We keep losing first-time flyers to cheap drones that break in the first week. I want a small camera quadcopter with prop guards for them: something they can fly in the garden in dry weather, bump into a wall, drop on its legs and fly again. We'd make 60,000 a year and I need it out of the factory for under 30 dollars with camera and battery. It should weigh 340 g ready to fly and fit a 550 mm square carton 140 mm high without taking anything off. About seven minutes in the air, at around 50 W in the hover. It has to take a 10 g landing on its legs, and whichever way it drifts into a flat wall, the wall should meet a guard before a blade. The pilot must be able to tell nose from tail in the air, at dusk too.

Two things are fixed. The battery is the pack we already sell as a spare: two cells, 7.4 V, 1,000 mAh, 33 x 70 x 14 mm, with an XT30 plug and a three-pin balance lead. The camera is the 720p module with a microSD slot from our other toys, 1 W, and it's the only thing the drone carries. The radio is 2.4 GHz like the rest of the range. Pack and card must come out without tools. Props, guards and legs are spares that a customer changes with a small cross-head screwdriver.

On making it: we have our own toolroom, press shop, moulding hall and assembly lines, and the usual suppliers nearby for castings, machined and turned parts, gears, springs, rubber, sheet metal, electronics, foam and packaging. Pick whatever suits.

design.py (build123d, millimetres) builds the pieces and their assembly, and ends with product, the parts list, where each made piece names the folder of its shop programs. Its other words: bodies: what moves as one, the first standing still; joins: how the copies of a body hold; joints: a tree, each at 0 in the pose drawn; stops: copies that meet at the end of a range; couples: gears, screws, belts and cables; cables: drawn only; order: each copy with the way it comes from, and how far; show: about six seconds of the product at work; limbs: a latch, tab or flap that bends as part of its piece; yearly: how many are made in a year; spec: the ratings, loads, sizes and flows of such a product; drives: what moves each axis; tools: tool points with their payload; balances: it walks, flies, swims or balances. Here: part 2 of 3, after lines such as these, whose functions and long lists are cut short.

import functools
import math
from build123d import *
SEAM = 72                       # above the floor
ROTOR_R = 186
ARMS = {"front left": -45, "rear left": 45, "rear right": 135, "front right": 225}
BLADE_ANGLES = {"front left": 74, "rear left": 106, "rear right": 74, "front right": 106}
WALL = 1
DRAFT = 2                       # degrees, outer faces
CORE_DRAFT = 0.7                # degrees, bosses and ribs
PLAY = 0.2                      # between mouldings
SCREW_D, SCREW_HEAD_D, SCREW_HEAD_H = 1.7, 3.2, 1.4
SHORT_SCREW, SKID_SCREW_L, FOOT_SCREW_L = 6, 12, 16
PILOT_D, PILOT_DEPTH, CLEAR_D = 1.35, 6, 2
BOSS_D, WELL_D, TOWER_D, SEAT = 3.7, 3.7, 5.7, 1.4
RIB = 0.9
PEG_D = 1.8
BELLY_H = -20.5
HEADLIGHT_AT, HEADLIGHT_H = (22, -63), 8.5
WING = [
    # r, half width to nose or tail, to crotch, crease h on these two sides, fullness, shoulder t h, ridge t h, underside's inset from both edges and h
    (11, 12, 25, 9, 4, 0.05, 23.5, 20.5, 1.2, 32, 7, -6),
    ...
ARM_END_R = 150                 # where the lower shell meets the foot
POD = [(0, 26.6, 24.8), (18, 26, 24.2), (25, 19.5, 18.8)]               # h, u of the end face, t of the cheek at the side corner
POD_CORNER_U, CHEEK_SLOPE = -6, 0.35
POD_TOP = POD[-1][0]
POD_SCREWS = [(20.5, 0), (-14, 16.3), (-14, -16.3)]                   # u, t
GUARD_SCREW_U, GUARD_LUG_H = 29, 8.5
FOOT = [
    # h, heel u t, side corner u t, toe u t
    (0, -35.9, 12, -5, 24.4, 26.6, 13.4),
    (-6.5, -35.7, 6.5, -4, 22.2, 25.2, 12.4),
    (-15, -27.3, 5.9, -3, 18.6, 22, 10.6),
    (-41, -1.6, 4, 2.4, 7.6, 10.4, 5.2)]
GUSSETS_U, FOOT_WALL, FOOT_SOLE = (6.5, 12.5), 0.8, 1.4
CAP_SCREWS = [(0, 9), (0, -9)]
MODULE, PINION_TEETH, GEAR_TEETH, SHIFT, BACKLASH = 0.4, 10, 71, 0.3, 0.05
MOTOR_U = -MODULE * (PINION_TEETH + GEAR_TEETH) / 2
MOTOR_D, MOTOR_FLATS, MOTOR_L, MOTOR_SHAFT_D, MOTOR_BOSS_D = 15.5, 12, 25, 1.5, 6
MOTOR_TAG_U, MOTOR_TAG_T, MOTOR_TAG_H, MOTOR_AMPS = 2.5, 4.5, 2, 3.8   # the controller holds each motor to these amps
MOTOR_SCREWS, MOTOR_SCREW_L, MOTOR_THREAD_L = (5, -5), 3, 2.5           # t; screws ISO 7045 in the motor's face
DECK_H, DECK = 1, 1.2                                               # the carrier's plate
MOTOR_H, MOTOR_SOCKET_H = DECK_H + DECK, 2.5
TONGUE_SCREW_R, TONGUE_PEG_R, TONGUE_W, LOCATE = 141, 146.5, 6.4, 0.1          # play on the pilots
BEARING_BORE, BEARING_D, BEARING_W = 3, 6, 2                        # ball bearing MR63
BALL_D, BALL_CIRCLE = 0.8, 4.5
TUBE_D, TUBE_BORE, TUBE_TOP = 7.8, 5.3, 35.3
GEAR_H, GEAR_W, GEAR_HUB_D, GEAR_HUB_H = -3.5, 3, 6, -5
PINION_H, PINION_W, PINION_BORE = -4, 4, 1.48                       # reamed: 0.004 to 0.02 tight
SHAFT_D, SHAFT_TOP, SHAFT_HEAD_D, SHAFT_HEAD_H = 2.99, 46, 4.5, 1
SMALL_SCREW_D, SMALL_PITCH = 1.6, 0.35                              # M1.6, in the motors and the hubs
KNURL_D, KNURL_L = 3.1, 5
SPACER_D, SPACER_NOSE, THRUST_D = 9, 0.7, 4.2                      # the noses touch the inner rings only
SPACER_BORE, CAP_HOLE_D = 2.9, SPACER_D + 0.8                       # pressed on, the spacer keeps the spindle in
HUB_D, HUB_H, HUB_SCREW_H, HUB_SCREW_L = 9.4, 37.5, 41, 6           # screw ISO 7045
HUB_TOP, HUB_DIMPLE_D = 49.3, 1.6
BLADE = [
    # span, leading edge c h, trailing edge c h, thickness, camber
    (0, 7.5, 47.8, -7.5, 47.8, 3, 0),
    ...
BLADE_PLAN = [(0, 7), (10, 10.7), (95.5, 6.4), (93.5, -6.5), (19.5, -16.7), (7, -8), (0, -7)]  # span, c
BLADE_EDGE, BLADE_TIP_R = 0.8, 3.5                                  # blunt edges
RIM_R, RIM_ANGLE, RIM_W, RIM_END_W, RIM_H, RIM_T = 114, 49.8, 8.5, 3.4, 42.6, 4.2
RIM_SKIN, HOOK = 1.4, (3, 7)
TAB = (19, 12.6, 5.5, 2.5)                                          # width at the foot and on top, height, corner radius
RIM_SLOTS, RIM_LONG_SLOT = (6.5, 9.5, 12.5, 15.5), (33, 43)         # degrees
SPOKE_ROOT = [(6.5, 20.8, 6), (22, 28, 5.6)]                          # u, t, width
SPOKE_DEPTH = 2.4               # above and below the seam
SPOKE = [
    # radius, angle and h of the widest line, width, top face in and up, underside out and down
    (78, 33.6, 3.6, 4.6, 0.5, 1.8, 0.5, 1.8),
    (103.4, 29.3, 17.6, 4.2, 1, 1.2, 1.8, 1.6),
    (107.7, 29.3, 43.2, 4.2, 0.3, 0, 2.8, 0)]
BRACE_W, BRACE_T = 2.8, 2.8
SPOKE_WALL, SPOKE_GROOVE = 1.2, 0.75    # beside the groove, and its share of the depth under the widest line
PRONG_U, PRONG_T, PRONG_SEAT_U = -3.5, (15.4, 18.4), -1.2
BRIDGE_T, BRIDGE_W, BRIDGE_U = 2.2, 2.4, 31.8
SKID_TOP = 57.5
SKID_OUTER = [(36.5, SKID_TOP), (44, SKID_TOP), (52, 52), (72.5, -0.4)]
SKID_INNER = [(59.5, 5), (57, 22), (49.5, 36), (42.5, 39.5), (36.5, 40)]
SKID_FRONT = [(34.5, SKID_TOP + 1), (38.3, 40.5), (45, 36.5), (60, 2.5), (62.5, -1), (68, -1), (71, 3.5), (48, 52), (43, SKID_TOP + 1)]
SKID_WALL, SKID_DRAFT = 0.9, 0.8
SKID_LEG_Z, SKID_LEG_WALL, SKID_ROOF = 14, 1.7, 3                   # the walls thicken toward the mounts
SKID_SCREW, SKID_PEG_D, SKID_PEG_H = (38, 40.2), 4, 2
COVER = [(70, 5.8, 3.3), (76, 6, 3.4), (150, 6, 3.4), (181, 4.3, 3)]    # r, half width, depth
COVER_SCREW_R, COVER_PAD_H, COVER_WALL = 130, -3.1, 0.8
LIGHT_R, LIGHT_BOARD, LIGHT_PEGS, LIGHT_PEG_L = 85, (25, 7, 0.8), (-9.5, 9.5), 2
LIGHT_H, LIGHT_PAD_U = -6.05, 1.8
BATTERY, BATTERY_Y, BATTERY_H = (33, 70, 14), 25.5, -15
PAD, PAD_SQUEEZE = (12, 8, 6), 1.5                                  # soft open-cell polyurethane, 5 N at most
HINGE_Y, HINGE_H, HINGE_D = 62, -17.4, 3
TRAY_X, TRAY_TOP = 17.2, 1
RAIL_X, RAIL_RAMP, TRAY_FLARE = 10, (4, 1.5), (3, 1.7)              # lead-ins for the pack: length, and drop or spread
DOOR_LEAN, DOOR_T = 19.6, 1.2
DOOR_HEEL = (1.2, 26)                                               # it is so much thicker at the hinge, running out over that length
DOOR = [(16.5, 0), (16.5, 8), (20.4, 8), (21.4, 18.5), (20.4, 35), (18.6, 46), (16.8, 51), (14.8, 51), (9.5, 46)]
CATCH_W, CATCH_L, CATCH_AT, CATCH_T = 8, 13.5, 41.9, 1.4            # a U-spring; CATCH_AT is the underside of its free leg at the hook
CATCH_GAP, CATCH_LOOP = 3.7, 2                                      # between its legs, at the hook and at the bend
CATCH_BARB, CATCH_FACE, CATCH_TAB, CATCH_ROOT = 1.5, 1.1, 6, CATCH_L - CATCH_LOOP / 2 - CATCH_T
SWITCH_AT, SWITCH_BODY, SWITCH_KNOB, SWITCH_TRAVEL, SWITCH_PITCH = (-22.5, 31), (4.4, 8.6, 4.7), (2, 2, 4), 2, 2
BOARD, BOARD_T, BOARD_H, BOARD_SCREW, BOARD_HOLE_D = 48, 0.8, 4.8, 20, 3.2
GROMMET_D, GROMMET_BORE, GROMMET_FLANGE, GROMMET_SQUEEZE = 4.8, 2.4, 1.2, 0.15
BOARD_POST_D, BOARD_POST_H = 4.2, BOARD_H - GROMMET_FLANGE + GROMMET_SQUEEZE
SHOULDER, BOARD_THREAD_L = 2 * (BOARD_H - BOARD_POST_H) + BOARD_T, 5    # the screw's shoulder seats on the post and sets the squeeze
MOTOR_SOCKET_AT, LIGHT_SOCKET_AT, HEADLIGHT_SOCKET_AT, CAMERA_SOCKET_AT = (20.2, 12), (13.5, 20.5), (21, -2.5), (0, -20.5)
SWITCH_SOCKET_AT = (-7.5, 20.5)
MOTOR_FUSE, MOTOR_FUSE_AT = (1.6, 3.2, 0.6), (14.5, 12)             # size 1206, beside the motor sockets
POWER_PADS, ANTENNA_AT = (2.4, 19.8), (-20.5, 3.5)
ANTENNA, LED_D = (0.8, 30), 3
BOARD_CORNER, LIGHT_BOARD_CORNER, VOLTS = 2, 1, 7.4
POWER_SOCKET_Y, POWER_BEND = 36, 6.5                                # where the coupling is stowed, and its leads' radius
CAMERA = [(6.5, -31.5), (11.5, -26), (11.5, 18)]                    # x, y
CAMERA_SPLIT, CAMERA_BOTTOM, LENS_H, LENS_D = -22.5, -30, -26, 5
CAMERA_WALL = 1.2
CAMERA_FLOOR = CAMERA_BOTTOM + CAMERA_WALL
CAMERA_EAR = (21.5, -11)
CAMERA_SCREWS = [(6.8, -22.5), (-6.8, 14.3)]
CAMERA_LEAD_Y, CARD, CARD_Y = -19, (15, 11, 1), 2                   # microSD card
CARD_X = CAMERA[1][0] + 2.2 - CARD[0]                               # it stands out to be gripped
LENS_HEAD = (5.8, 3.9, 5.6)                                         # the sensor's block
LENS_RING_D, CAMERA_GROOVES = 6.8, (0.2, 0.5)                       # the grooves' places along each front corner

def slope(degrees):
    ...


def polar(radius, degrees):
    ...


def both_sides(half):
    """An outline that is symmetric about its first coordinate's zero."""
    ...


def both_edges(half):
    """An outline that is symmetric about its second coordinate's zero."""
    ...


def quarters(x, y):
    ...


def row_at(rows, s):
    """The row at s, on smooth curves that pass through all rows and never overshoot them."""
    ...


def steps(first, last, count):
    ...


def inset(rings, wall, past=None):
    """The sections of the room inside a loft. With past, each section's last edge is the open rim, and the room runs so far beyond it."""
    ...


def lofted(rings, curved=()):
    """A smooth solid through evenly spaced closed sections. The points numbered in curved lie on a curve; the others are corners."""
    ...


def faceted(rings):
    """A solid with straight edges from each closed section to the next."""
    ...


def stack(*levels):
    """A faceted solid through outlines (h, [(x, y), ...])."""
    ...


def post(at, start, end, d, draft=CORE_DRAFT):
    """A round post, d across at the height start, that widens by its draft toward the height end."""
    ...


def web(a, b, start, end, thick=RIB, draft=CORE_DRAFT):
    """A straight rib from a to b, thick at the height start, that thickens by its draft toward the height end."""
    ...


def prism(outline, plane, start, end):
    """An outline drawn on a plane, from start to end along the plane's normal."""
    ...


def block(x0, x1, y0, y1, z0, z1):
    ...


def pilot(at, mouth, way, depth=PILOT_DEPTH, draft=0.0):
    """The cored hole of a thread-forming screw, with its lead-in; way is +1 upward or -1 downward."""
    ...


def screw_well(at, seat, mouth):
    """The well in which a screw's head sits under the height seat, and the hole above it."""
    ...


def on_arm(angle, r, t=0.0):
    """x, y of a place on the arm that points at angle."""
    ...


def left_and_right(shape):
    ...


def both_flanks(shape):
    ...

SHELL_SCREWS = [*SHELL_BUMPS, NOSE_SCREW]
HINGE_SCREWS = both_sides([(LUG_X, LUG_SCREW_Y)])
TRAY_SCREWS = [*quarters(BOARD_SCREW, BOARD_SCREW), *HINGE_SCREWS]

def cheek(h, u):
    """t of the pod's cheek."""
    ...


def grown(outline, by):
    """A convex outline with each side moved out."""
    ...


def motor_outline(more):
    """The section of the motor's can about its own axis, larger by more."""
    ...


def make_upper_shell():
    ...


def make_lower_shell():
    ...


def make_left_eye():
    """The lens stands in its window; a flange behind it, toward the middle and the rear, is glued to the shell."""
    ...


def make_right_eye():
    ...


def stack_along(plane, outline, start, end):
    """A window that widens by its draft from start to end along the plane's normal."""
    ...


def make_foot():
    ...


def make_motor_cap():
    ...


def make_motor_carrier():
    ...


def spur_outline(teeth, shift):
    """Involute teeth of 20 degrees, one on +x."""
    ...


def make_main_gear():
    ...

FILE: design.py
def make_pinion():
    with BuildPart() as pinion:
        extrude(spur_outline(PINION_TEETH, SHIFT), PINION_W, dir=(0, 0, 1))
        with Locations((0, 0, PINION_W)):
            CounterSinkHole(PINION_BORE / 2, PINION_BORE / 2 + 0.3, counter_sink_angle=90)
    return pinion.part


SHAFT_L = SHAFT_TOP - GEAR_HUB_H
SHAFT_HOLE_Z = HUB_SCREW_H - GEAR_HUB_H


def make_rotor_shaft():
    """The head bears the lift; the knurl above it drives. The cross hole is tapped M1.6."""
    with BuildPart() as shaft:
        with BuildSketch(Plane.XZ):
            Polygon((0, -SHAFT_HEAD_H), (SHAFT_HEAD_D / 2 - 0.2, -SHAFT_HEAD_H), (SHAFT_HEAD_D / 2, 0.2 - SHAFT_HEAD_H), (SHAFT_HEAD_D / 2, 0),
                    (KNURL_D / 2 + 0.2, 0),
                    (KNURL_D / 2, 0.2), (KNURL_D / 2, KNURL_L - 0.3), (SHAFT_D / 2, KNURL_L), (SHAFT_D / 2, SHAFT_L - 0.4), (SHAFT_D / 2 - 0.3, SHAFT_L),
                    (0, SHAFT_L), align=None)
        revolve(axis=Axis.Z)
        with Locations(Plane.XZ.offset(-SHAFT_D)), Locations((0, SHAFT_HOLE_Z)):
            Cylinder(SMALL_SCREW_D / 2, 4 * SHAFT_D, mode=Mode.SUBTRACT)
    return shaft.part


def make_spacer():
    top, nose, bore = HUB_H - TUBE_TOP, SPACER_NOSE, SPACER_BORE / 2
    with BuildPart() as spacer:
        with BuildSketch(Plane.XZ):
            Polygon((bore, 0.3), (bore + 0.2, 0), (THRUST_D / 2, 0), (THRUST_D / 2 + nose, nose), (SPACER_D / 2, nose), (SPACER_D / 2 - 0.05, top - 0.5),
                    (SPACER_D / 2 - 0.5, top), (bore, top), align=None)
        revolve(axis=Axis.Z)
    return spacer.part


def blade_sections(hand):
    """For each station the blade's camber line as (span, c, h, half thickness), from the leading to the trailing edge. hand: +1 turns anticlockwise."""
    for s in steps(0, BLADE[-1][0], 24):
        _, c0, h0, c1, h1, thick, camber = row_at(BLADE, s)
        yield [(s, hand * (c0 + (c1 - c0) * f), h0 + (h1 - h0) * f + 4 * camber * f * (1 - f), (BLADE_EDGE + (thick - BLADE_EDGE) * math.sin(math.pi * f)) / 2)
               for f in steps(0, 1, 2)]


def hub_screw_holes():
    """Well for the head, and the hole on through the near wall of the hub and into the far one."""
    side = Plane.XZ.shift_origin((0, 0, HUB_SCREW_H))
    return Solid.make_cone(1.7, 1.8, 3, side.offset(HUB_SCREW_L / 2)).fuse(Solid.make_cylinder(0.9, HUB_SCREW_L + 0.6, side.offset(-HUB_SCREW_L / 2 - 0.5)))


def hub_bore():
    bore = BEARING_BORE / 2 + 0.03
    with BuildPart() as room:
        with BuildSketch(Plane.XZ):
            Polygon((0, HUB_H), (bore + 0.3, HUB_H), (bore, HUB_H + 0.3), (bore, SHAFT_TOP + 0.4), (0, SHAFT_TOP + 0.4), align=None)
        revolve(axis=Axis.Z)
    return room.part


@functools.cache
def propeller(hand):
    rings = [[*((s, c, h + half) for s, c, h, half in line), *((s, c, h - half) for s, c, h, half in reversed(line))] for line in blade_sections(hand)]
    with BuildPart() as blade:
        with BuildSketch(Plane.XY.offset(HUB_H)) as plan:
            Polygon(*[(s, hand * c) for s, c in BLADE_PLAN][::-hand], align=None)
            fillet(plan.vertices().sort_by(Axis.X)[-2:], BLADE_TIP_R)
        extrude(amount=15)
        add(lofted(rings, curved=(1, 4)), mode=Mode.INTERSECT)
    with BuildPart() as both:
        add([post((0, 0), HUB_H, HUB_SCREW_H + 2.5, HUB_D - 0.2, 1), post((0, 0), HUB_SCREW_H + 2.5, BLADE[0][2] - 0.8, HUB_D, 20)])
        with PolarLocations(0, 2):
            add(blade.part)
        add([hub_bore(), hub_screw_holes(), post((0, 0), HUB_TOP - 1, HUB_TOP + 1, HUB_DIMPLE_D, DRAFT)], mode=Mode.SUBTRACT)
    return both.part


def make_clockwise_propeller():
    return propeller(-1)


def make_anticlockwise_propeller():
    return propeller(1)


def spoke():
    """Six-sided bars, widest at the mould's parting."""
    rings = [[Vector(u, t + across, h) for across, h in both_sides([(w / 2 - 0.25, SPOKE_DEPTH), (w / 2, 0), (w / 2 - 0.25, -SPOKE_DEPTH)])]
             for u, t, w in SPOKE_ROOT]
    for radius, angle, h, w, inward, up, out, down in SPOKE:
        half = [(w / 2 - 0.2 * (up > 0) - 0.05, (-inward, up)), (w / 2, (0, 0)), (w / 2 - 0.45, (out, -down))]
        rings.append([Vector(*on_arm(angle, radius + a, across), h + b) for across, (a, b) in both_sides(half)])
    return faceted(rings)


def spoke_groove():
    """It runs along the underside of a spoke and up its outer face."""
    def section(w):
        return both_sides([(w / 2 - SPOKE_WALL - 0.25, 1 - SPOKE_GROOVE), (w / 2 - SPOKE_WALL + 0.1, 1.3)])
    (u0, t0, _), (u, t, w) = SPOKE_ROOT
    rings = [[Vector(a, t0 + (t - t0) * (a - u0) / (u - u0) + across, -SPOKE_DEPTH * share) for across, share in section(w) for a in [at + lean * (1 - share)]]
             for at, lean in ((GUSSETS_U[1] + 2, 0.3), (u, 0))]
    for radius, angle, h, w, _, _, out, down in SPOKE:
        rings.append([Vector(*on_arm(angle, radius + out * share, across), min(h - down * share, RIM_H)) for across, share in section(w)])
    return faceted(rings)


def guard_well():
    """The screw's head is sunk into the bridge."""
    return post((GUARD_SCREW_U, 0), BRIDGE_T - SEAT, -0.1, WELL_D - 0.2)


def rim_outline(less):
    """The crescent of the guard's rim, with its hooked ends."""
    outer, end = RIM_R - less, RIM_R - RIM_END_W + less
    angle = RIM_ANGLE - math.degrees(less / RIM_R)
    neck, tip = RIM_ANGLE - math.degrees((HOOK[0] + 2 - less) / RIM_R), RIM_ANGLE - math.degrees((HOOK[0] - less) / RIM_R)
    hook = [polar(outer, angle), polar(RIM_R - HOOK[1] + less, angle), polar(RIM_R - HOOK[1] + less, tip), polar(end, neck)]
    other = [(u, -t) for u, t in hook]
    with BuildLine() as line:
        ThreePointArc(other[0], (outer, 0), hook[0])
        Polyline(*hook)
        ThreePointArc(hook[-1], (RIM_R - RIM_W + less, 0), other[-1])
        Polyline(*other[::-1])
    return line.wire()


def rim_slots():
    slots = [[polar(RIM_R - 1.7, a + 1), polar(RIM_R - 1.7, a + 2.6), polar(RIM_R - RIM_W + 1.9 + a / 22, a + 1), polar(RIM_R - RIM_W + 1.9 + a / 22, a - 0.6)]
             for a in RIM_SLOTS]
    a, b = RIM_LONG_SLOT
    slots.append([*(polar(RIM_R - 1.3, c) for c in steps(a, b, 3)), *(polar(RIM_R - 2.5 - (b - c) / 7, c) for c in steps(b - 0.5, a - 0.5, 3))])
    return [tool for slot in slots for tool in both_flanks(stack((RIM_H - 1, slot), (RIM_H + RIM_T + 1, grown(slot, 0.1))))]


def rim_recess():
    """The rim is hollowed from below where it is wide."""
    def outline(less):
        a = SPOKE[-1][1] - 4
        with BuildLine() as line:
            outer = ThreePointArc(polar(RIM_R - less, -a), (RIM_R - less, 0), polar(RIM_R - less, a))
            inner = ThreePointArc(polar(RIM_R - RIM_W + 1.9 + less, a), (RIM_R - RIM_W + less, 0), polar(RIM_R - RIM_W + 1.9 + less, -a))
            Line(outer @ 1, inner @ 0)
            Line(inner @ 1, outer @ 0)
        return line.wire()
    return Solid.make_loft([outline(less).moved(Pos(0, 0, h)) for less, h in ((1.1, RIM_H - 0.5), (1.25, RIM_H + RIM_T - RIM_SKIN))], True)


def make_guard():
    knee, angle, h = SPOKE[0][:3]
    with BuildPart() as guard:
        add(Solid.make_loft([rim_outline(less).moved(Pos(0, 0, z)) for less, z in ((0, RIM_H), (RIM_T * slope(DRAFT), RIM_H + RIM_T))], True))
        add([rim_recess(), *rim_slots()], mode=Mode.SUBTRACT)
        tab = stack(*((z, both_edges([(RIM_R - 0.6 - less - thick, w / 2), (RIM_R - 0.6 - less, w / 2)]))
                      for z, w, thick, less in ((RIM_H + RIM_T - 0.3, TAB[0], 1.7, 0), (RIM_H + RIM_T + TAB[2], TAB[1], 1.2, 0.15))))
        add(tab.fillet(TAB[3], tab.edges().group_by(Axis.Z)[-1].filter_by(lambda e: e.length < TAB[3])))
        add(both_flanks(spoke()))
        # The lower arc ties the knees of the spokes
        with BuildSketch(Plane.XZ.rotated((0, 0, 1 - angle))):
            Polygon(*((knee - 0.7 - BRACE_W / 2 + a, h - 0.2 + b)
                      for a, b in both_sides([(BRACE_W / 2 - 0.15, -BRACE_T / 2), (BRACE_W / 2, 0), (BRACE_W / 2 - 0.15, BRACE_T / 2)])), align=None)
        revolve(axis=Axis.Z, revolution_arc=2 * angle - 2)
        # Prongs plug into the foot, and the bridge takes the screw
        (start_u, _, _), (root_u, root_t, _) = SPOKE_ROOT
        end, (inner, outer) = POD[0][1] + PLAY, PRONG_T
        half = [(end, cheek(0, end) + 0.3), (end - (inner - cheek(0, end) - 0.3) / CHEEK_SLOPE, inner), (PRONG_U + 1, inner), (PRONG_U, inner + 0.5),
                (PRONG_U, outer - 0.5), (PRONG_U + 1, outer),
                (start_u + 1, outer), (root_u - 2, root_t - 2.5), (root_u, root_t - 2), (end + BRIDGE_W, inner), (end + BRIDGE_W, 5), (BRIDGE_U, 2.4)]
        with BuildSketch():
            Polygon(*both_edges(half)[::-1], align=None)
            with Locations((GUARD_SCREW_U, 0)):
                Circle(CLEAR_D / 2, mode=Mode.SUBTRACT)
        extrude(amount=BRIDGE_T, dir=(0, 0, 1))
        add([guard_well(), *both_flanks(spoke_groove())], mode=Mode.SUBTRACT)
    return guard.part


# ---------------------------------------------------------------- Skid: the left one, with its origin on the floor under the middle of the aircraft
def skid_loop(wall):
    """The loop, or its channel, drawn outward with draft."""
    (x, _), outer, inner = SKID_FRONT[0], SKID_OUTER, SKID_INNER
    half = [*inner, *outer]
    with BuildSketch(Plane.YZ.offset(x - 1)) as loop:
        Polygon(*both_sides(half)[::-1], align=None)
        for (y, z), radius in ((outer[-1], 5.5), (inner[0], 5), (outer[-2], 2.5), (inner[1], 20)):
            fillet([v for v in loop.vertices() if abs(abs(v.X) - y) + abs(v.Y - z) < 0.01], radius)
        if wall:
            offset(amount=-wall, kind=Kind.INTERSECTION)
    return Solid.extrude_taper(loop.sketch.face(), Vector(39, 0, 0), SKID_DRAFT)


def skid_room():
    """The channel, which is open toward the inside, and the way of each screw."""
    def channel(wall, back, low, high):
        outer = [(x - back * 1.1, z) for x, z in SKID_FRONT[5:]]
        band = prism([(28, low - 1), (74, low + 1), (74, high - 1), (28, high)], Plane.XZ, -80, 80)
        return skid_loop(wall) & prism([(30, -1), *outer, (30, SKID_TOP + 1)], Plane.XZ, -80, 80) & band
    with BuildPart() as room:
        add(channel(SKID_WALL, SKID_WALL, -5, SKID_LEG_Z))
        add(channel(SKID_LEG_WALL, SKID_WALL + 0.4, SKID_LEG_Z - 4, SKID_TOP - SKID_ROOF + 0.2))
        x, y = SKID_SCREW
        for side in (1, -1):
            add(stack_along(Plane.YZ, [(side * y + a, z) for a, z in ((-1.9, 37), (1.9, 37), (1.9, 43), (-1.9, 43))], x + 2, 30))
    return room.part


def skid_pegs():
    return [post((SKID_SCREW[0], side * SKID_SCREW[1]), SKID_TOP + SKID_PEG_H, SKID_TOP - 0.6, SKID_PEG_D - 0.1) for side in (1, -1)]


def skid_holes():
    return [post((SKID_SCREW[0], side * SKID_SCREW[1]), SKID_TOP - SKID_ROOF - 0.5, SKID_TOP + SKID_PEG_H + 1, CLEAR_D, 0) for side in (1, -1)]


def make_skid():
    with BuildPart() as skid:
        add(skid_loop(0))
        add(prism(SKID_FRONT, Plane.XZ, -80, 80), mode=Mode.INTERSECT)
        add(skid_pegs())
        add([skid_room(), *skid_holes()], mode=Mode.SUBTRACT)
    return skid.part


# ---------------------------------------------------------------- Arm lights: x is r
def underside(r):
    """h of the arm's underside, and on along the heel of the foot."""
    if r <= ARM_END_R:
        return row_at(WING, r)[-1]
    (h0, u0, *_), (h1, u1, *_) = FOOT[1], FOOT[-1]
    return h0 + (h1 - h0) * (r - ROTOR_R - u0) / (u1 - u0)


def cover_rings(wall):
    rings = []
    for r in steps(COVER[0][0] + wall, COVER[-1][0] - wall, 38):
        _, w, depth = row_at(COVER, r)
        top = underside(r) - PLAY - 0.15 * (r > ARM_END_R - 8)
        rings.append([Vector(r, t, h) for t, h in both_sides([(w, top), (w - 1.2, top - depth)])])
    return rings


def cover_room():
    with BuildPart() as room:
        add(lofted(inset(cover_rings(COVER_WALL), COVER_WALL, 0.8)))
        add(cover_fittings(), mode=Mode.SUBTRACT)
    return room.part


def cover_fittings():
    """The screw's tower, and two posts that bear on the light board."""
    floor, board = LIGHT_H - COVER[1][2] + 0.4, LIGHT_H - LIGHT_BOARD[2]
    posts = [post((LIGHT_R + u, 0), board, floor, BOSS_D).cut(post((LIGHT_R + u, 0), LIGHT_H - LIGHT_PEG_L - 0.3, board + 0.1, PEG_D + PLAY, 3))
             for u in LIGHT_PEGS]
    return [*posts, post((COVER_SCREW_R, 0), COVER_PAD_H, underside(COVER_SCREW_R) - COVER[1][2] + 0.3, TOWER_D)]


def cover_well():
    return screw_well((COVER_SCREW_R, 0), COVER_PAD_H - SEAT, COVER_PAD_H - 6)


def make_light_cover():
    with BuildPart() as cover:
        add(lofted(cover_rings(0)))
        add(lofted(inset(cover_rings(COVER_WALL), COVER_WALL, 0.8)), mode=Mode.SUBTRACT)
        add(cover_fittings())
        add(cover_well(), mode=Mode.SUBTRACT)
    return cover.part


def make_light_board():
    length, width, thick = LIGHT_BOARD
    with BuildPart() as board:
        with BuildSketch():
            RectangleRounded(length, width, LIGHT_BOARD_CORNER)
            with Locations(*((u, 0) for u in LIGHT_PEGS)):
                Circle((PEG_D + PLAY) / 2, mode=Mode.SUBTRACT)
        extrude(amount=thick)
    return board.part


# ---------------------------------------------------------------- Battery bay and main board
TRAY_FRONT = BATTERY_Y - BATTERY[1] / 2 - PAD[2] + PAD_SQUEEZE
TRAY_END = BATTERY_Y + BATTERY[1] / 2
TRAY_PILOT = (9.5, CORE_DRAFT)
TRAY_VENTS = [(8, 12.5, 12, 45), (9.5, 45, 9, 13)]                                  # x, y, width, length
KEEPER = (BELLY_H + WALL + SWITCH_BODY[2] + 0.05, 0.9, 0.65)                        # underside h, end from the switch's middle, half thickness
CONTACT_GRIP = 0.02
COUPLING_GRIP = 0.045
# Connectors: length, width and height of the socket, how deep the plug goes in, and how far it stands out
MOTOR_SOCKET = (5.6, 5.8, 11.7, 8.5, 4.3)                                           # Molex KK 254, drawn with a shroud
LIGHT_SOCKET, CAMERA_SOCKET = (4.3, 3.2, 4.2, 3.2, 1), (6.8, 3.2, 4.2, 3.2, 1)      # Molex PicoBlade
POWER_SOCKET, BALANCE_PLUG = (10.2, 5.2, 13.7, 5.7, 6.7), (10, 5.1, 5.7, 5.7, 1.8)  # XT30, JST XH


def tray_room():
    high = TRAY_TOP - WALL - HINGE_H
    return stack(*((h, both_sides([(TRAY_X - less, TRAY_FRONT - high * slope(CORE_DRAFT) / 2 + less), (TRAY_X - less, HINGE_Y + 8)]))
                   for h, less in ((HINGE_H, 0), (TRAY_TOP - WALL, high * slope(CORE_DRAFT)))))


def tray_notches():
    """They close over the door's pins."""
    return Solid.make_cylinder(HINGE_D / 2 + 0.1, 2 * TRAY_X + 8, Plane.YZ.offset(-TRAY_X - 4).shift_origin((-TRAY_X - 4, HINGE_Y, HINGE_H)))


def tray_mouth():
    """The stubs over the hinge spread to lead the pack in."""
    (run, spread), end = TRAY_FLARE, HINGE_Y + 2.8
    return stack(*((h, both_sides([(TRAY_X - 0.2 - less, end - run - 0.4), (TRAY_X + spread - less, end)]))
                   for h, less in ((HINGE_H - 1, 0), (HINGE_H + 5, 0.08))))


def switch_keeper():
    """A finger on the tray's wall, over the edge of the switch."""
    (x, y), (low, reach, half) = SWITCH_AT, KEEPER
    return stack(*((h, [(a, y + b) for a, b in both_edges([(end, w), (-TRAY_X - 0.5, w)])])
                   for h, end, w in ((low, x + reach, half), (low + 7, -TRAY_X - WALL, half - 0.15))))


def make_battery_tray():
    high, top = TRAY_TOP - HINGE_H, BOARD_POST_H
    lean = high * slope(CORE_DRAFT)
    with BuildPart() as tray:
        add(stack(*((h, both_sides([(TRAY_X + WALL - less, TRAY_FRONT - WALL - lean / 2 + less), (TRAY_X + WALL - less, TRAY_END - less)]))
                    for h, less in ((HINGE_H, 0), (TRAY_TOP, lean)))))
        add(left_and_right(web((TRAY_X + 1.1, TRAY_END - 2), (TRAY_X + 1.1, HINGE_Y + 2.6), HINGE_H + 4.4, HINGE_H, 2.6)))
        add([post(at, HINGE_H + PILOT_DEPTH + 1, HINGE_H, BOSS_D) for at in HINGE_SCREWS])
        add([post(at, top, HINGE_H, BOARD_POST_D, 0.5) for at in quarters(BOARD_SCREW, BOARD_SCREW)])
        add(left_and_right(web((BOARD_SCREW, -BOARD_SCREW), (TRAY_X + 0.3, TRAY_FRONT - 0.3), TRAY_TOP - 1, HINGE_H)))
        add(left_and_right(web((BOARD_SCREW, BOARD_SCREW), (TRAY_X, BOARD_SCREW), TRAY_TOP - 1, HINGE_H, 2)))
        add(switch_keeper())
        # Two ribs grip the stowed power coupling; the door shuts it in
        x = POWER_SOCKET[1] / 2 - COUPLING_GRIP + RIB / 2
        add(left_and_right(web((x, POWER_SOCKET_Y + 2), (x, POWER_SOCKET_Y + 12), TRAY_TOP + 3, TRAY_TOP, RIB, 0)))
        add([tray_room(), tray_notches(), tray_mouth()], mode=Mode.SUBTRACT)
        with BuildSketch(Plane.XY.offset(TRAY_TOP)):    # vents
            for x, y, width, length in TRAY_VENTS:
                with Locations((x, y), (-x, y)):
                    RectangleRounded(width, length, 2)
        extrude(amount=-WALL, mode=Mode.SUBTRACT)
        add([pilot(at, h, way, *TRAY_PILOT) for at in quarters(BOARD_SCREW, BOARD_SCREW) for h, way in ((top, -1), (HINGE_H, 1))], mode=Mode.SUBTRACT)
        add([pilot(at, HINGE_H, 1) for at in HINGE_SCREWS], mode=Mode.SUBTRACT)
    return tray.part

def make_battery_door():
    """Its origin lies on the hinge; y runs up the door and z into the bay."""
    (c, s), root = polar(1, DOOR_LEAN), CATCH_AT - CATCH_GAP
    with BuildPart() as door:
        with BuildSketch(Plane.XY.offset(-DOOR_T / 2)):
            Polygon(*both_sides([(DOOR[0][0], -DOOR_T / 2), *DOOR[1:], (CATCH_W / 2 + 1, DOOR[-1][1]), (CATCH_W / 2 + 1, root - 0.3)]), align=None)
        extrude(amount=DOOR_T)
        Cylinder(HINGE_D / 2, 2 * TRAY_X + 3.4, rotation=(0, 90, 0))
        more, run = DOOR_HEEL
        add(faceted([[(side * (DOOR[0][0] - 0.1 - z * slope(DRAFT)), y, z)
                      for y, z in ((0, 0), (0.5, DOOR_T / 2 + more * 0.6), (5, DOOR_T / 2 + more), (run, DOOR_T / 2), (run, 0))]
                     for side in (-1, 1)]))
        # A U-spring with a square hook; its ends stand out as a tab and a grip, which are pinched to open the door
        with BuildSketch(Plane.YZ.offset(-CATCH_W / 2)):
            with BuildLine():
                back, top, bend, lean = CATCH_ROOT, CATCH_AT + CATCH_T, root + CATCH_LOOP, 0.15
                free = Polyline((bend, back), (CATCH_AT, 0), (CATCH_AT + lean, -CATCH_TAB), (top - 0.1, -CATCH_TAB), (top, CATCH_FACE),
                                (top + CATCH_BARB, CATCH_FACE), (top + CATCH_BARB - 0.05, CATCH_FACE + 0.7), (top - 0.8, CATCH_FACE + 4.5),
                                (bend + CATCH_T, back))
                ThreePointArc(free @ 1, (root + CATCH_LOOP / 2, CATCH_L), (root - CATCH_T, back))
                fixed = Polyline((root - CATCH_T, back), (root - CATCH_T - lean, 0), (root - CATCH_T - 0.05, -CATCH_TAB),
                                 (root - lean, -CATCH_TAB), (root, back))
                ThreePointArc(fixed @ 1, (root + CATCH_LOOP / 2, CATCH_L - CATCH_T), free @ 0)
            make_face()
        spring = extrude(amount=CATCH_W, dir=(1, 0, 0), mode=Mode.PRIVATE)
        add(spring & prism(both_sides([(CATCH_W / 2 - 0.17, -CATCH_TAB - 1), (CATCH_W / 2 - 0.05, 0), (CATCH_W / 2 - 0.3, CATCH_L + 1)]), Plane.XZ, -50, -30))
        # Two ribs push the pack against its pad
        face = lambda up: (HINGE_Y - TRAY_END + up * s) / c
        add([faceted([[(x + side * (0.6 - z * slope(1)), y, z) for y, z in ((3, 0), (4, face(4)), (7.5, face(7.5)), (13, 0))] for side in (-1, 1)])
             for x in (-6, 6)])
    return door.part


def make_battery_pad():
    with BuildPart() as pad:
        with BuildSketch():
            RectangleRounded(*PAD[:2], 1)
        extrude(amount=PAD[2])
    return pad.part


def make_main_board():
    with BuildPart() as board:
        with BuildSketch():
            RectangleRounded(BOARD, BOARD, BOARD_CORNER)
            with GridLocations(2 * BOARD_SCREW, 2 * BOARD_SCREW, 2, 2):
                Circle(BOARD_HOLE_D / 2, mode=Mode.SUBTRACT)
        extrude(amount=BOARD_T)
    return board.part


# ---------------------------------------------------------------- Camera
def camera_outline(less):
    return grown(both_sides(CAMERA), -less)


def camera_room():
    floor = CAMERA_FLOOR
    with BuildPart() as room:
        add(stack((floor, camera_outline(CAMERA_WALL + 0.3)), (CAMERA_SPLIT, camera_outline(CAMERA_WALL))))
        add([post(at, floor + 1.9, floor, TOWER_D - 0.2) for at in CAMERA_SCREWS], mode=Mode.SUBTRACT)
        add([web((x, y), (1.6 * x, y), floor + 1.5, floor, 3) for x, y in CAMERA_SCREWS], mode=Mode.SUBTRACT)
        add([web((-11, y), (11, y), floor + 1.4, floor, 1.2) for y in (-15, 8)], mode=Mode.SUBTRACT)      # the board lies on these
        # The sensor's block lies between two cheeks
        x, front = LENS_HEAD[0] / 2 + CAMERA_WALL / 2 + LOCATE, CAMERA[0][1]
        add(left_and_right(web((x, front + 0.5), (x, front + 5), LENS_H + 1, floor, CAMERA_WALL)), mode=Mode.SUBTRACT)
    return room.part


def camera_card_notch():
    """For a microSD card."""
    return stack(*((h, [(9, CARD_Y - w), (13, CARD_Y - w), (13, CARD_Y + w), (9, CARD_Y + w)])
                   for h, w in ((LENS_H - 0.7, CARD[1] / 2 + 0.4), (CAMERA_SPLIT + 1, CARD[1] / 2 + 0.6))))


def camera_lens_hole():
    return Solid.make_cone(LENS_D / 2 + 0.1, LENS_D / 2 + 0.3, 4, Plane.XZ.shift_origin((0, 0, LENS_H)).offset(-CAMERA[0][1] - 1.9))


def camera_wells():
    return [screw_well(at, CAMERA_FLOOR + 1.9 - SEAT, CAMERA_BOTTOM - 1) for at in CAMERA_SCREWS]


def make_camera_case():
    front = CAMERA[0][1]
    with BuildPart() as case:
        add(stack((CAMERA_BOTTOM, camera_outline(0.3)), (CAMERA_SPLIT, camera_outline(0))))
        # Bezel round the lens, and the lip under it
        add(stack(*((h, both_sides([(w, front - proud), (w + 0.3, front + 0.8)])) for h, w, proud in ((CAMERA_BOTTOM, 4.4, 0.3), (CAMERA_SPLIT, 4.6, 0.6)))))
        add(web((-4.6, front + 1.2), (4.6, front + 1.2), CAMERA_BOTTOM - 1.3, CAMERA_BOTTOM, 1.2, DRAFT))
        add(Solid.make_cone(LENS_RING_D / 2, LENS_RING_D / 2 - 0.15, 1, Plane.XZ.shift_origin((0, 0, LENS_H)).offset(-front)))
        (x0, y0), (x1, y1) = CAMERA[:2]
        grooves = [(x0 + (x1 - x0) * f + 0.1, y0 + (y1 - y0) * f - 0.1) for f in CAMERA_GROOVES]
        add([tool for at in grooves for tool in left_and_right(post(at, CAMERA_SPLIT - 0.8, CAMERA_BOTTOM - 1, 0.8, 3))], mode=Mode.SUBTRACT)
        add([camera_room(), camera_card_notch(), camera_lens_hole(), *camera_wells()], mode=Mode.SUBTRACT)
    return case.part


def make_camera_lid():
    x, y = CAMERA_EAR
    under = BELLY_H - WALL
    with BuildPart() as lid:
        with BuildSketch(Plane.XY.offset(under)):
            Polygon(*camera_outline(0), align=None)
            SlotCenterPoint((0, y), (x, y), 6)
        extrude(amount=WALL)
        with BuildSketch(Plane.XY.offset(CAMERA_SPLIT)):
            Polygon(*camera_outline(0), align=None)
            Polygon(*camera_outline(WALL), align=None, mode=Mode.SUBTRACT)
        extrude(amount=under - CAMERA_SPLIT)
        # Bosses, and ribs that locate the case and keep the module down
        boss_end = CAMERA_FLOOR + 1.9
        add([post(at, boss_end, under, BOSS_D) for at in CAMERA_SCREWS])
        add([web((-9.6, at), (9.6, at), LENS_H - 0.6, under) for at in (-15, 8.6)])
        # One rib bears on top of the sensor's block, and one stands behind it
        back = CAMERA[0][1] + 1.6 + LENS_HEAD[1] + RIB / 2 + 0.07
        add([web((0, CAMERA[0][1] + 2.3), (0, back), LENS_H + LENS_HEAD[2] / 2, under), web((-2.4, back), (2.4, back), LENS_H - 0.2, under)])
        add([pilot(at, boss_end, 1, 5.4) for at in CAMERA_SCREWS], mode=Mode.SUBTRACT)
        with BuildSketch(Plane.XY.offset(under)):
            with Locations((x, y), (-x, y)):
                Circle(CLEAR_D / 2)
            with Locations((0, CAMERA_LEAD_Y)):     # the lead's plug passes
                SlotOverall(8, 3.6)
            RectangleRounded(15, 13, 2)             # clears the belly's sprue mark
        extrude(amount=WALL, mode=Mode.SUBTRACT)
    return lid.part


# ---------------------------------------------------------------- Bought parts
def make_screw(length):
    """Pan-head thread-forming screw 1.7."""
    with BuildPart() as screw:
        with BuildSketch(Plane.XZ):
            Polygon((0, -length), (0.15, -length), (SCREW_D / 2, 1.36 - length), (SCREW_D / 2, 0), (SCREW_HEAD_D / 2, 0), (SCREW_HEAD_D / 2, 0.8),
                    (1.1, SCREW_HEAD_H), (0, SCREW_HEAD_H), align=None)
        revolve(axis=Axis.Z)
        with BuildSketch(Plane.XY.offset(SCREW_HEAD_H)):
            Rectangle(1.7, 0.4)
            Rectangle(0.4, 1.7)
        extrude(amount=-0.8, mode=Mode.SUBTRACT)
    return screw.part


def make_small_screw(length):
    """Pan-head screw M1.6."""
    with BuildPart() as screw:
        with BuildSketch(Plane.XZ):
            Polygon((0, -length), (0.6, -length), (SMALL_SCREW_D / 2, 0.2 - length), (SMALL_SCREW_D / 2, 0), (SMALL_SCREW_D, 0), (SMALL_SCREW_D, 0.6),
                    (1, 1.3), (0, 1.3), align=None)
        revolve(axis=Axis.Z)
        with BuildSketch(Plane.XY.offset(1.3)):
            Rectangle(1.6, 0.4)
            Rectangle(0.4, 1.6)
        extrude(amount=-0.7, mode=Mode.SUBTRACT)
    return screw.part


def make_inner_ring():
    """With its balls, drawn as one solid bead around it."""
    with BuildPart() as ring:
        with BuildSketch(Plane.XZ):
            with Locations((BEARING_BORE / 2, 0)):
                Rectangle((BALL_CIRCLE - BEARING_BORE) / 2 - 0.2, BEARING_W, align=Align.MIN)
            with Locations((BALL_CIRCLE / 2, BEARING_W / 2)):
                Circle(BALL_D / 2)
        revolve(axis=Axis.Z)
    return ring.part


def make_outer_ring():
    with BuildPart() as ring:
        with BuildSketch(Plane.XZ):
            with Locations((BALL_CIRCLE / 2 + 0.2, 0)):
                Rectangle((BEARING_D - BALL_CIRCLE) / 2 - 0.2, BEARING_W, align=Align.MIN)
            with Locations((BALL_CIRCLE / 2, BEARING_W / 2)):
                Circle(BALL_D / 2 + 0.02, mode=Mode.SUBTRACT)
        revolve(axis=Axis.Z)
    return ring.part


def make_motor_can():
    """Its origin lies on the front face; the shaft points down. Magnets and brushes are left out."""
    with BuildPart() as can:
        extrude(motor_outline(0), MOTOR_L)
        chamfer(can.edges().group_by(Axis.Z)[0], 0.3)
        add([post((0, 0), 0, -DECK, MOTOR_BOSS_D, 0), post((0, 0), MOTOR_L, MOTOR_L + 1, 4, 0)])
        with Locations(*((MOTOR_TAG_U, t, MOTOR_L) for t in (-MOTOR_TAG_T, MOTOR_TAG_T))):
            Box(1.6, 0.3, MOTOR_TAG_H, align=(Align.CENTER, Align.CENTER, Align.MIN))
        add([post((0, 0), -DECK, MOTOR_L, MOTOR_SHAFT_D + 0.06, 0), post((0, 0), 3, MOTOR_L - 5, 9.4, 0)], mode=Mode.SUBTRACT)
        add([post((0, t), 0, MOTOR_THREAD_L, SMALL_SCREW_D, 0) for t in MOTOR_SCREWS], mode=Mode.SUBTRACT)
    return can.part


def make_motor_armature():
    with BuildPart() as armature:
        add(post((0, 0), PINION_H - MOTOR_H, MOTOR_L - 0.2, MOTOR_SHAFT_D, 0))
        add(post((0, 0), 3.2, MOTOR_L - 5.2, 9, 0))
    return armature.part


def make_battery():
    with BuildPart() as pack:
        Box(*BATTERY, align=(Align.CENTER, Align.CENTER, Align.MIN))
        fillet(pack.edges().filter_by(Axis.Y), 2.5)
    return pack.part


def make_grommet():
    """Its groove takes the board, whose underside is z = 0."""
    bore, groove, outer, flange = GROMMET_BORE / 2, BOARD_HOLE_D / 2, GROMMET_D / 2, GROMMET_FLANGE
    with BuildPart() as grommet:
        with BuildSketch(Plane.XZ):
            Polygon((bore, -flange), (outer - 0.4, -flange), (outer, 0.4 - flange), (outer, 0), (groove, 0), (groove, BOARD_T), (outer, BOARD_T),
                    (outer, BOARD_T + flange - 0.4), (outer - 0.4, BOARD_T + flange), (bore, BOARD_T + flange), align=None)
        revolve(axis=Axis.Z)
    return grommet.part


def make_shoulder_screw():
    """Its origin lies in the shoulder's face."""
    tip, shoulder, head = -BOARD_THREAD_L, GROMMET_BORE / 2, GROMMET_D / 2
    with BuildPart() as screw:
        with BuildSketch(Plane.XZ):
            Polygon((0, tip), (0.15, tip), (SCREW_D / 2, tip + 1.36), (SCREW_D / 2, 0), (shoulder, 0), (shoulder, SHOULDER), (head, SHOULDER),
                    (head, SHOULDER + 0.5), (1.4, SHOULDER + 1), (0, SHOULDER + 1), align=None)
        revolve(axis=Axis.Z)
        with BuildSketch(Plane.XY.offset(SHOULDER + 1)):
            Rectangle(1.7, 0.4)
            Rectangle(0.4, 1.7)
        extrude(amount=-0.8, mode=Mode.SUBTRACT)
    return screw.part


def switch_slider(travel, play):
    """The slider with its knob, or the room in which it runs."""
    width, length, high = SWITCH_KNOB
    first, last, half = -(length + SWITCH_TRAVEL) / 2, (length - SWITCH_TRAVEL) / 2 + travel, width / 2 + play
    return block(-half, half, first, last, -high, 0.5).fuse(block(-half - 0.5, half + 0.5, first - 1, last + 1, 0.4 - play, 2 + play))


def make_switch_body():
    """Its origin lies on the front face, and the knob points down. The contacts are left out."""
    with BuildPart() as body:
        Box(*SWITCH_BODY, align=(Align.CENTER, Align.CENTER, Align.MIN))
        with Locations((0, 0, SWITCH_BODY[2])), GridLocations(1, SWITCH_PITCH, 1, 3):
            Box(0.5, 0.4, 2.5, align=(Align.CENTER, Align.CENTER, Align.MIN))
        add(switch_slider(SWITCH_TRAVEL, 0.03), mode=Mode.SUBTRACT)
    return body.part


def make_switch_slider():
    with BuildPart() as slider:
        add(switch_slider(0, 0))
    return slider.part


def make_headlight():
    with BuildPart() as led:
        with BuildSketch(Plane.XZ):
            with BuildLine():
                Polyline((0, 5.2), (0, 0), (1.9, 0), (1.9, 1), (1.5, 1), (1.5, 3.7))
                RadiusArc((1.5, 3.7), (0, 5.2), -1.5)
            make_face()
        revolve(axis=Axis.Z)
        with GridLocations(2.5, 1, 2, 1):
            Box(0.5, 0.5, 4, align=(Align.CENTER, Align.CENTER, Align.MAX))
    return led.part


def make_socket(length, width, high, deep, _):
    """A shrouded header with its keyway; x runs along its row of pins, which are left out."""
    with BuildPart() as socket:
        Box(length, width, high, align=(Align.CENTER, Align.CENTER, Align.MIN))
        with Locations((0, 0, high - deep)):
            Box(length - 1, width - 1, high, align=(Align.CENTER, Align.CENTER, Align.MIN), mode=Mode.SUBTRACT)
        with Locations((0, width / 2, high - deep * 2 / 3)):
            Box(1.2, 1.2, high, align=(Align.CENTER, Align.CENTER, Align.MIN), mode=Mode.SUBTRACT)
    return socket.part


def make_plug(length, width, high, deep, grip):
    """The plug as it sits in that header."""
    with BuildPart() as plug:
        with Locations((0, 0, high - deep)):
            Box(length - 1, width - 1 + CONTACT_GRIP, deep + grip, align=(Align.CENTER, Align.CENTER, Align.MIN))
        with Locations((0, width / 2 - 0.3, high - deep / 2)):
            Box(1, 0.6, deep / 2, align=(Align.CENTER, Align.CENTER, Align.MIN))
        with Locations((0, 0, high + 0.2)):
            Box(length - 0.2, width - 1, grip - 0.2, align=(Align.CENTER, Align.CENTER, Align.MIN))
    return plug.part


def make_camera_module():
    """Board with its processor and push-push card socket, ribbon, and the sensor behind its lens."""
    front, board, (wide, long, high) = CAMERA[0][1], CAMERA_FLOOR + 1.4, LENS_HEAD
    with BuildPart() as module:
        add(block(-9.6, 9.6, -18.8, 9.4, board, board + 0.8))
        add(block(-3.5, 3.5, -13, -6, board + 0.8, board + 1.8))
        add(block(-4, 9.4, CARD_Y - 6, CARD_Y + 6, board + 0.8, board + 2.6))
        add(block(CARD_X, 10, CARD_Y - CARD[1] / 2, CARD_Y + CARD[1] / 2, board + 1.2, board + 1.2 + CARD[2] - CONTACT_GRIP), mode=Mode.SUBTRACT)
        add(block(-2.5, 2.5, front + 5, -18.8, board + 0.4, board + 0.7))
        add(block(-wide / 2, wide / 2, front + 1.6, front + 1.6 + long, LENS_H - high / 2, LENS_H + high / 2))
        add(Solid.make_cylinder(LENS_D / 2, 2, Plane.XZ.shift_origin((0, 0, LENS_H)).offset(-front - 1.6)))
        add(Solid.make_cone(0.7, 1.4, 0.6, Plane.XZ.shift_origin((0, 0, LENS_H)).offset(-front - 0.2)), mode=Mode.SUBTRACT)
    return module.part


def make_motor_fuse():
    with BuildPart() as fuse:
        Box(*MOTOR_FUSE, align=(Align.CENTER, Align.CENTER, Align.MIN))
    return fuse.part


def make_antenna():
    with BuildPart() as wire:
        Cylinder(ANTENNA[0] / 2, ANTENNA[1], align=(Align.CENTER, Align.CENTER, Align.MIN))
    return wire.part


def make_card():
    with BuildPart() as card:
        Box(*CARD, align=(Align.MIN, Align.CENTER, Align.MIN))
    return card.part


# ---------------------------------------------------------------- Places
AT_SEAM = Pos(0, 0, SEAM)
FLIP = Rot(180, 0, 0)
ARM_PLACES = [Location((0, 0, SEAM), angle) for angle in ARMS.values()]
POD_PLACES = [arm * Pos(ROTOR_R, 0) for arm in ARM_PLACES]
ROTOR_PLACES = [Location(pod.position, angle) for pod, angle in zip(POD_PLACES, BLADE_ANGLES.values())]
MOTOR_PLACES = [pod * Pos(MOTOR_U, 0, MOTOR_H) for pod in POD_PLACES]
BEARING_PLACES = [pod * Pos(0, 0, h) for pod in POD_PLACES for h in (DECK_H, TUBE_TOP - BEARING_W)]
BOARD_TOP = SEAM + BOARD_H + BOARD_T
MOTOR_SOCKETS = [Location((x, y, BOARD_TOP), math.copysign(90, x)) for x, y in quarters(*MOTOR_SOCKET_AT)]
LIGHT_SOCKETS = [*(Location((x, y, BOARD_TOP), 0) for x, y in quarters(*LIGHT_SOCKET_AT)),
                 *(Location((side * HEADLIGHT_SOCKET_AT[0], HEADLIGHT_SOCKET_AT[1], BOARD_TOP), 90 * side) for side in (1, -1))]
CAMERA_SOCKET_PLACE = Location((*CAMERA_SOCKET_AT, BOARD_TOP), 0)
SWITCH_SOCKET_PLACE = Location((*SWITCH_SOCKET_AT, BOARD_TOP), 0)
SWITCH_PLACE = Pos(*SWITCH_AT, SEAM + BELLY_H + WALL)
POWER_PLACE = Location((0, POWER_SOCKET_Y, SEAM + TRAY_TOP + POWER_SOCKET[0] / 2), (-90, 0, 0)) * Rot(0, 0, -90)     # on edge, so that two fingers take it
BALANCE_PLACE = Location((11.8, TRAY_END + 1, SEAM + TRAY_TOP + (BALANCE_PLUG[1] - 1) / 2), (90, 0, 0))
DOOR_PLACE = Location((0, HINGE_Y, SEAM + HINGE_H), (90 - DOOR_LEAN, 0, 0))
HEADLIGHTS = [Pos(side * HEADLIGHT_AT[0], HEADLIGHT_AT[1], SEAM + HEADLIGHT_H) for side in (1, -1)]

if __name__ == "__main__":
    foot, cap, carrier = make_foot(), make_motor_cap(), make_motor_carrier()
    gear, pinion, shaft, spacer = make_main_gear(), make_pinion(), make_rotor_shaft(), make_spacer()
    clockwise, anticlockwise, guard, skid = make_clockwise_propeller(), make_anticlockwise_propeller(), make_guard(), make_skid()
    cover, light_board, headlight, grommet = make_light_cover(), make_light_board(), make_headlight(), make_grommet()
    can, armature, inner_ring, outer_ring = make_motor_can(), make_motor_armature(), make_inner_ring(), make_outer_ring()
    short, foot_screw, skid_screw, board_screw = make_screw(SHORT_SCREW), make_screw(FOOT_SCREW_L), make_screw(SKID_SCREW_L), make_shoulder_screw()
    hub_screw, motor_screw = make_small_screw(HUB_SCREW_L), make_small_screw(MOTOR_SCREW_L)
    motor_socket, motor_plug = make_socket(*MOTOR_SOCKET), make_plug(*MOTOR_SOCKET)
    light_socket, light_plug = make_socket(*LIGHT_SOCKET), make_plug(*LIGHT_SOCKET)
    motor_fuse = make_motor_fuse()
    assembly = Compound(children=[
        AT_SEAM * make_lower_shell(),  # Lower shell-1
        AT_SEAM * make_upper_shell(),  # Upper shell-1
        AT_SEAM * make_left_eye(),  # Left eye-1
        AT_SEAM * make_right_eye(),  # Right eye-1
        *[place * headlight for place in HEADLIGHTS],  # Headlight
        *[pod * foot for pod in POD_PLACES],  # Foot
        *[pod * Pos(0, 0, POD_TOP) * cap for pod in POD_PLACES],  # Motor cap
        *[pod * carrier for pod in POD_PLACES],  # Motor carrier
        *[place * can for place in MOTOR_PLACES],  # Motor can
        *[place * armature for place in MOTOR_PLACES],  # Motor armature
        *[pod * Pos(MOTOR_U, 0, PINION_H) * pinion for pod in POD_PLACES],  # Pinion
        *[pod * gear for pod in POD_PLACES],  # Main gear
        *[place * outer_ring for place in BEARING_PLACES],  # Bearing outer ring
        *[place * inner_ring for place in BEARING_PLACES],  # Bearing inner ring
        *[rotor * Pos(0, 0, GEAR_HUB_H) * shaft for rotor in ROTOR_PLACES],  # Rotor shaft
        *[rotor * Pos(0, 0, TUBE_TOP) * spacer for rotor in ROTOR_PLACES],  # Spacer
        ROTOR_PLACES[0] * clockwise,  # Front clockwise propeller-1
        ROTOR_PLACES[1] * anticlockwise,  # Rear anticlockwise propeller-1
        ROTOR_PLACES[2] * clockwise,  # Rear clockwise propeller-1
        ROTOR_PLACES[3] * anticlockwise,  # Front anticlockwise propeller-1
        *[rotor * Location((0, -HUB_SCREW_L / 2, HUB_SCREW_H), (90, 0, 0)) * hub_screw for rotor in ROTOR_PLACES],  # Hub screw
        *[pod * guard for pod in POD_PLACES],  # Guard
        *[Rot(0, 0, angle) * skid for angle in (0, 180)],  # Skid
        *[arm * cover for arm in ARM_PLACES],  # Light cover
        *[arm * Pos(LIGHT_R, 0, LIGHT_H) * FLIP * light_board for arm in ARM_PLACES],  # Light board
        AT_SEAM * make_battery_tray(),  # Battery tray-1
        DOOR_PLACE * make_battery_door(),  # Battery door-1
        Pos(0, BATTERY_Y, SEAM + BATTERY_H) * make_battery(),  # Battery-1
        Location((0, TRAY_FRONT, SEAM + BATTERY_H + BATTERY[2] / 2), (-90, 0, 0)) * make_battery_pad(),  # Battery pad-1
        Pos(0, 0, SEAM + BOARD_H) * make_main_board(),  # Main board-1
        *[Pos(x, y, SEAM + BOARD_H) * grommet for x, y in quarters(BOARD_SCREW, BOARD_SCREW)],  # Board isolator
        Pos(*ANTENNA_AT, BOARD_TOP) * make_antenna(),  # Antenna-1
        *[Pos(x, y, BOARD_TOP) * motor_fuse for x, y in quarters(*MOTOR_FUSE_AT)],  # Motor fuse
        *[place * motor_socket for place in MOTOR_SOCKETS],  # Motor socket
        *[place * motor_plug for place in MOTOR_SOCKETS],  # Motor plug
        *[place * light_socket for place in LIGHT_SOCKETS],  # Light socket
        *[place * light_plug for place in LIGHT_SOCKETS],  # Light plug
        CAMERA_SOCKET_PLACE * make_socket(*CAMERA_SOCKET),  # Camera socket-1
        CAMERA_SOCKET_PLACE * make_plug(*CAMERA_SOCKET),  # Camera plug-1
        SWITCH_SOCKET_PLACE * light_socket,  # Switch socket-1
        SWITCH_SOCKET_PLACE * light_plug,  # Switch plug-1
        SWITCH_PLACE * make_switch_body(),  # Switch body-1
        SWITCH_PLACE * make_switch_slider(),  # Switch slider-1
        POWER_PLACE * make_socket(*POWER_SOCKET),  # Power socket-1
        POWER_PLACE * make_plug(*POWER_SOCKET),  # Power plug-1
        BALANCE_PLACE * make_plug(*BALANCE_PLUG),  # Balance plug-1
        AT_SEAM * make_camera_case(),  # Camera case-1
        AT_SEAM * make_camera_lid(),  # Camera lid-1
        AT_SEAM * make_camera_module(),  # Camera module-1
        Pos(CARD_X, CARD_Y, SEAM + CAMERA_FLOOR + 2.6) * make_card(),  # Memory card-1
        *[Pos(x, y, SEAM - SEAT) * FLIP * short for x, y in SHELL_SCREWS],  # Shell screw
        *[pod * Pos(u, t, DECK_H - SEAT) * FLIP * foot_screw for pod in POD_PLACES for u, t in POD_SCREWS],  # Foot screw
        *[pod * Pos(u, t, POD_TOP - WALL) * FLIP * short for pod in POD_PLACES for u, t in CAP_SCREWS],  # Cap screw
        *[pod * Pos(MOTOR_U, t, DECK_H) * FLIP * motor_screw for pod in POD_PLACES for t in MOTOR_SCREWS],  # Motor screw
        *[arm * Pos(TONGUE_SCREW_R, 0, DECK_H - SEAT) * FLIP * short for arm in ARM_PLACES],  # Carrier screw
        *[pod * Pos(GUARD_SCREW_U, 0, BRIDGE_T - SEAT) * FLIP * short for pod in POD_PLACES],  # Guard screw
        *[arm * Pos(COVER_SCREW_R, 0, COVER_PAD_H - SEAT) * FLIP * short for arm in ARM_PLACES],  # Cover screw
        *[Pos(x, y, SKID_TOP - SKID_ROOF) * FLIP * skid_screw for x, y in quarters(*SKID_SCREW)],  # Skid screw
        *[Pos(x, y, SEAM + HINGE_H - SEAT) * FLIP * short for x, y in TRAY_SCREWS],  # Tray screw
        *[Pos(x, y, SEAM + BOARD_POST_H) * board_screw for x, y in quarters(BOARD_SCREW, BOARD_SCREW)],  # Board screw
        *[Pos(x, y, SEAM + CAMERA_FLOOR + 1.9 - SEAT) * FLIP * short for x, y in CAMERA_SCREWS],  # Case screw
        *[Pos(side * CAMERA_EAR[0], CAMERA_EAR[1], SEAM + BELLY_H - WALL) * FLIP * short for side in (1, -1)],  # Camera screw
    ])


# ---------------------------------------------------------------- The product
def copies(name, count, first=1):
    return [f"{name}-{k}" for k in range(first, first + count)]


def share(name, each, k):
    """The copies that belong to arm k."""
    return copies(name, each, each * (k - 1) + 1)


def moulded(folder, material="ABS", finish="#1c1c1e plastic"):
    return {"folder": folder, "material": material, "finish": finish}


def connector(name, grams, finish="white plastic"):
    return {"bought": name, "material": "PA6", "finish": finish, "grams": grams}


def spot(place, *at):
    return [round(v, 3) for v in (place * Pos(*at)).position]


def heading(place, *along):
    return [round(v, 4) for v in ((place * Pos(*along)).position - place.position).normalized()]


UP, DOWN = [0, 0, 1], [0, 0, -1]
PROPELLERS = ["Front clockwise propeller-1", "Rear anticlockwise propeller-1", "Rear clockwise propeller-1", "Front anticlockwise propeller-1"]
ROTORS = list(enumerate(ARMS, 1))
SOCKETS = {"Motor": 4, "Light": 6, "Camera": 1, "Switch": 1}
RATIO, MESH_EFFICIENCY = GEAR_TEETH / PINION_TEETH, 0.9
MOTOR_RATED, MOTOR_PEAK, MOTOR_RPM = 0.0028, 0.0051, 38000      # N m, N m at the current limit, turns a minute under that load
MOTOR = "brushed DC motor 15.5 x 12 x 25, 7.4 V 2.8 mN m, held to 3.8 A"
SWITCH = "slide switch SS12D07, 0.5 A 50 V, with detent"
BEARING = "ball bearing MR63 3 x 6 x 2"
SCREW_FINISH = "blackened steel"

pieces = {
    "Upper shell": moulded("upper_shell"),
    "Lower shell": moulded("lower_shell"),
    "Left eye": moulded("left_eye", "PC", "#d9dde2 plastic"),
    "Right eye": moulded("right_eye", "PC", "#d9dde2 plastic"),
    "Foot": moulded("foot", "PP"),
    "Motor cap": moulded("motor_cap"),
    "Motor carrier": moulded("motor_carrier", "PP-GF30"),       # stiff, bears the motor's heat and takes up no water
    "Main gear": moulded("main_gear", "acetal (POM)", "white plastic"),
    "Pinion": {"folder": "pinion", "material": "brass C360", "finish": "brass"},
    "Rotor shaft": {"folder": "rotor_shaft", "material": "stainless steel 304", "finish": "stainless steel",
                    "threads": [{"male": False, "d": SMALL_SCREW_D, "pitch": SMALL_PITCH,
                                 "from": [0, -SHAFT_D / 2, SHAFT_HOLE_Z], "to": [0, SHAFT_D / 2, SHAFT_HOLE_Z]}]},
    "Spacer": moulded("spacer", "acetal (POM)"),
    "Front clockwise propeller": moulded("clockwise_propeller", "PP", "#ff7a24 plastic"),
    "Front anticlockwise propeller": moulded("anticlockwise_propeller", "PP", "#ff7a24 plastic"),
    "Rear clockwise propeller": moulded("clockwise_propeller", "PP", "#2c2e32 plastic"),
    "Rear anticlockwise propeller": moulded("anticlockwise_propeller", "PP", "#2c2e32 plastic"),
    "Guard": moulded("guard", "PP"),
    "Skid": moulded("skid", "PP"),
    "Light cover": moulded("light_cover", "PP", "#eef0f4 plastic"),
    "Light board": {"folder": "light_board", "material": "FR4", "finish": "white plastic"},
    "Battery tray": moulded("battery_tray"),
    "Battery door": moulded("battery_door", "PP"),
    "Battery pad": {"folder": "battery_pad", "material": "foam", "finish": "dark grey soft open-cell foam"},
    "Main board": {"folder": "main_board", "material": "FR4", "finish": "#1f6b3a plastic"},
    "Camera case": moulded("camera_case", "ABS", "#77787b plastic"),
    "Camera lid": moulded("camera_lid"),
    "Camera module": {"bought": "720p camera module with push-push microSD socket, 3.3 to 8.4 V 1 W",
                      "material": "FR4", "finish": "#30343c plastic", "grams": 4},
    "Memory card": {"bought": "microSD card 15 x 11 x 1", "material": "PC", "finish": "black plastic", "grams": 0.3},
    "Motor can": {"bought": MOTOR, "material": "steel DC01", "finish": "zinc steel", "grams": 10,
                  "threads": [{"male": False, "d": SMALL_SCREW_D, "pitch": SMALL_PITCH, "from": [0, t, 0], "to": [0, t, MOTOR_THREAD_L]}
                              for t in MOTOR_SCREWS]},
    "Motor armature": {"bought": MOTOR, "material": "steel C45", "finish": "steel", "grams": 4.5},
    "Bearing outer ring": {"bought": BEARING, "material": "bearing steel 100Cr6", "finish": "steel", "grams": 0.13},
    "Bearing inner ring": {"bought": BEARING, "material": "bearing steel 100Cr6", "finish": "steel", "grams": 0.07},
    "Battery": {"bought": "lithium-polymer pack 2S 7.4 V 1000 mAh 25C, with 20 A fuse, protection board, thermistor and balance lead",
                "finish": "#3a62a8 plastic", "grams": 54},
    "Headlight": {"bought": "LED 3", "finish": "clear"},
    "Antenna": {"bought": "quarter-wave wire antenna 2.4 GHz", "material": "copper", "finish": "grey plastic", "grams": 0.06},
    "Motor fuse": {"bought": "surface-mount fuse 1206, fast, 5 A 32 V", "material": "FR4", "finish": "white plastic", "grams": 0.01},
    "Board isolator": {"bought": "damping grommet 4.8 x 3.2 for a 3.2 hole, 25 Shore A", "material": "silicone", "finish": "blue rubber", "grams": 0.04},
    "Switch body": {"bought": SWITCH, "material": "steel DC01", "finish": "zinc steel", "grams": 0.25},
    "Switch slider": {"bought": SWITCH, "material": "acetal (POM)", "finish": "black plastic", "grams": 0.05},
    "Switch socket": connector("1.25 mm header, 2 pins, 1 A", 0.06),
    "Switch plug": connector("1.25 mm plug, 2 pins, 1 A", 0.04),
    "Motor socket": connector("Molex KK 254 header, 2 pins, 4 A", 0.25),
    "Motor plug": connector("Molex KK 254 plug, 2 pins, 4 A", 0.4),
    "Light socket": connector("1.25 mm header, 2 pins, 1 A", 0.06),
    "Light plug": connector("1.25 mm plug, 2 pins, 1 A", 0.04),
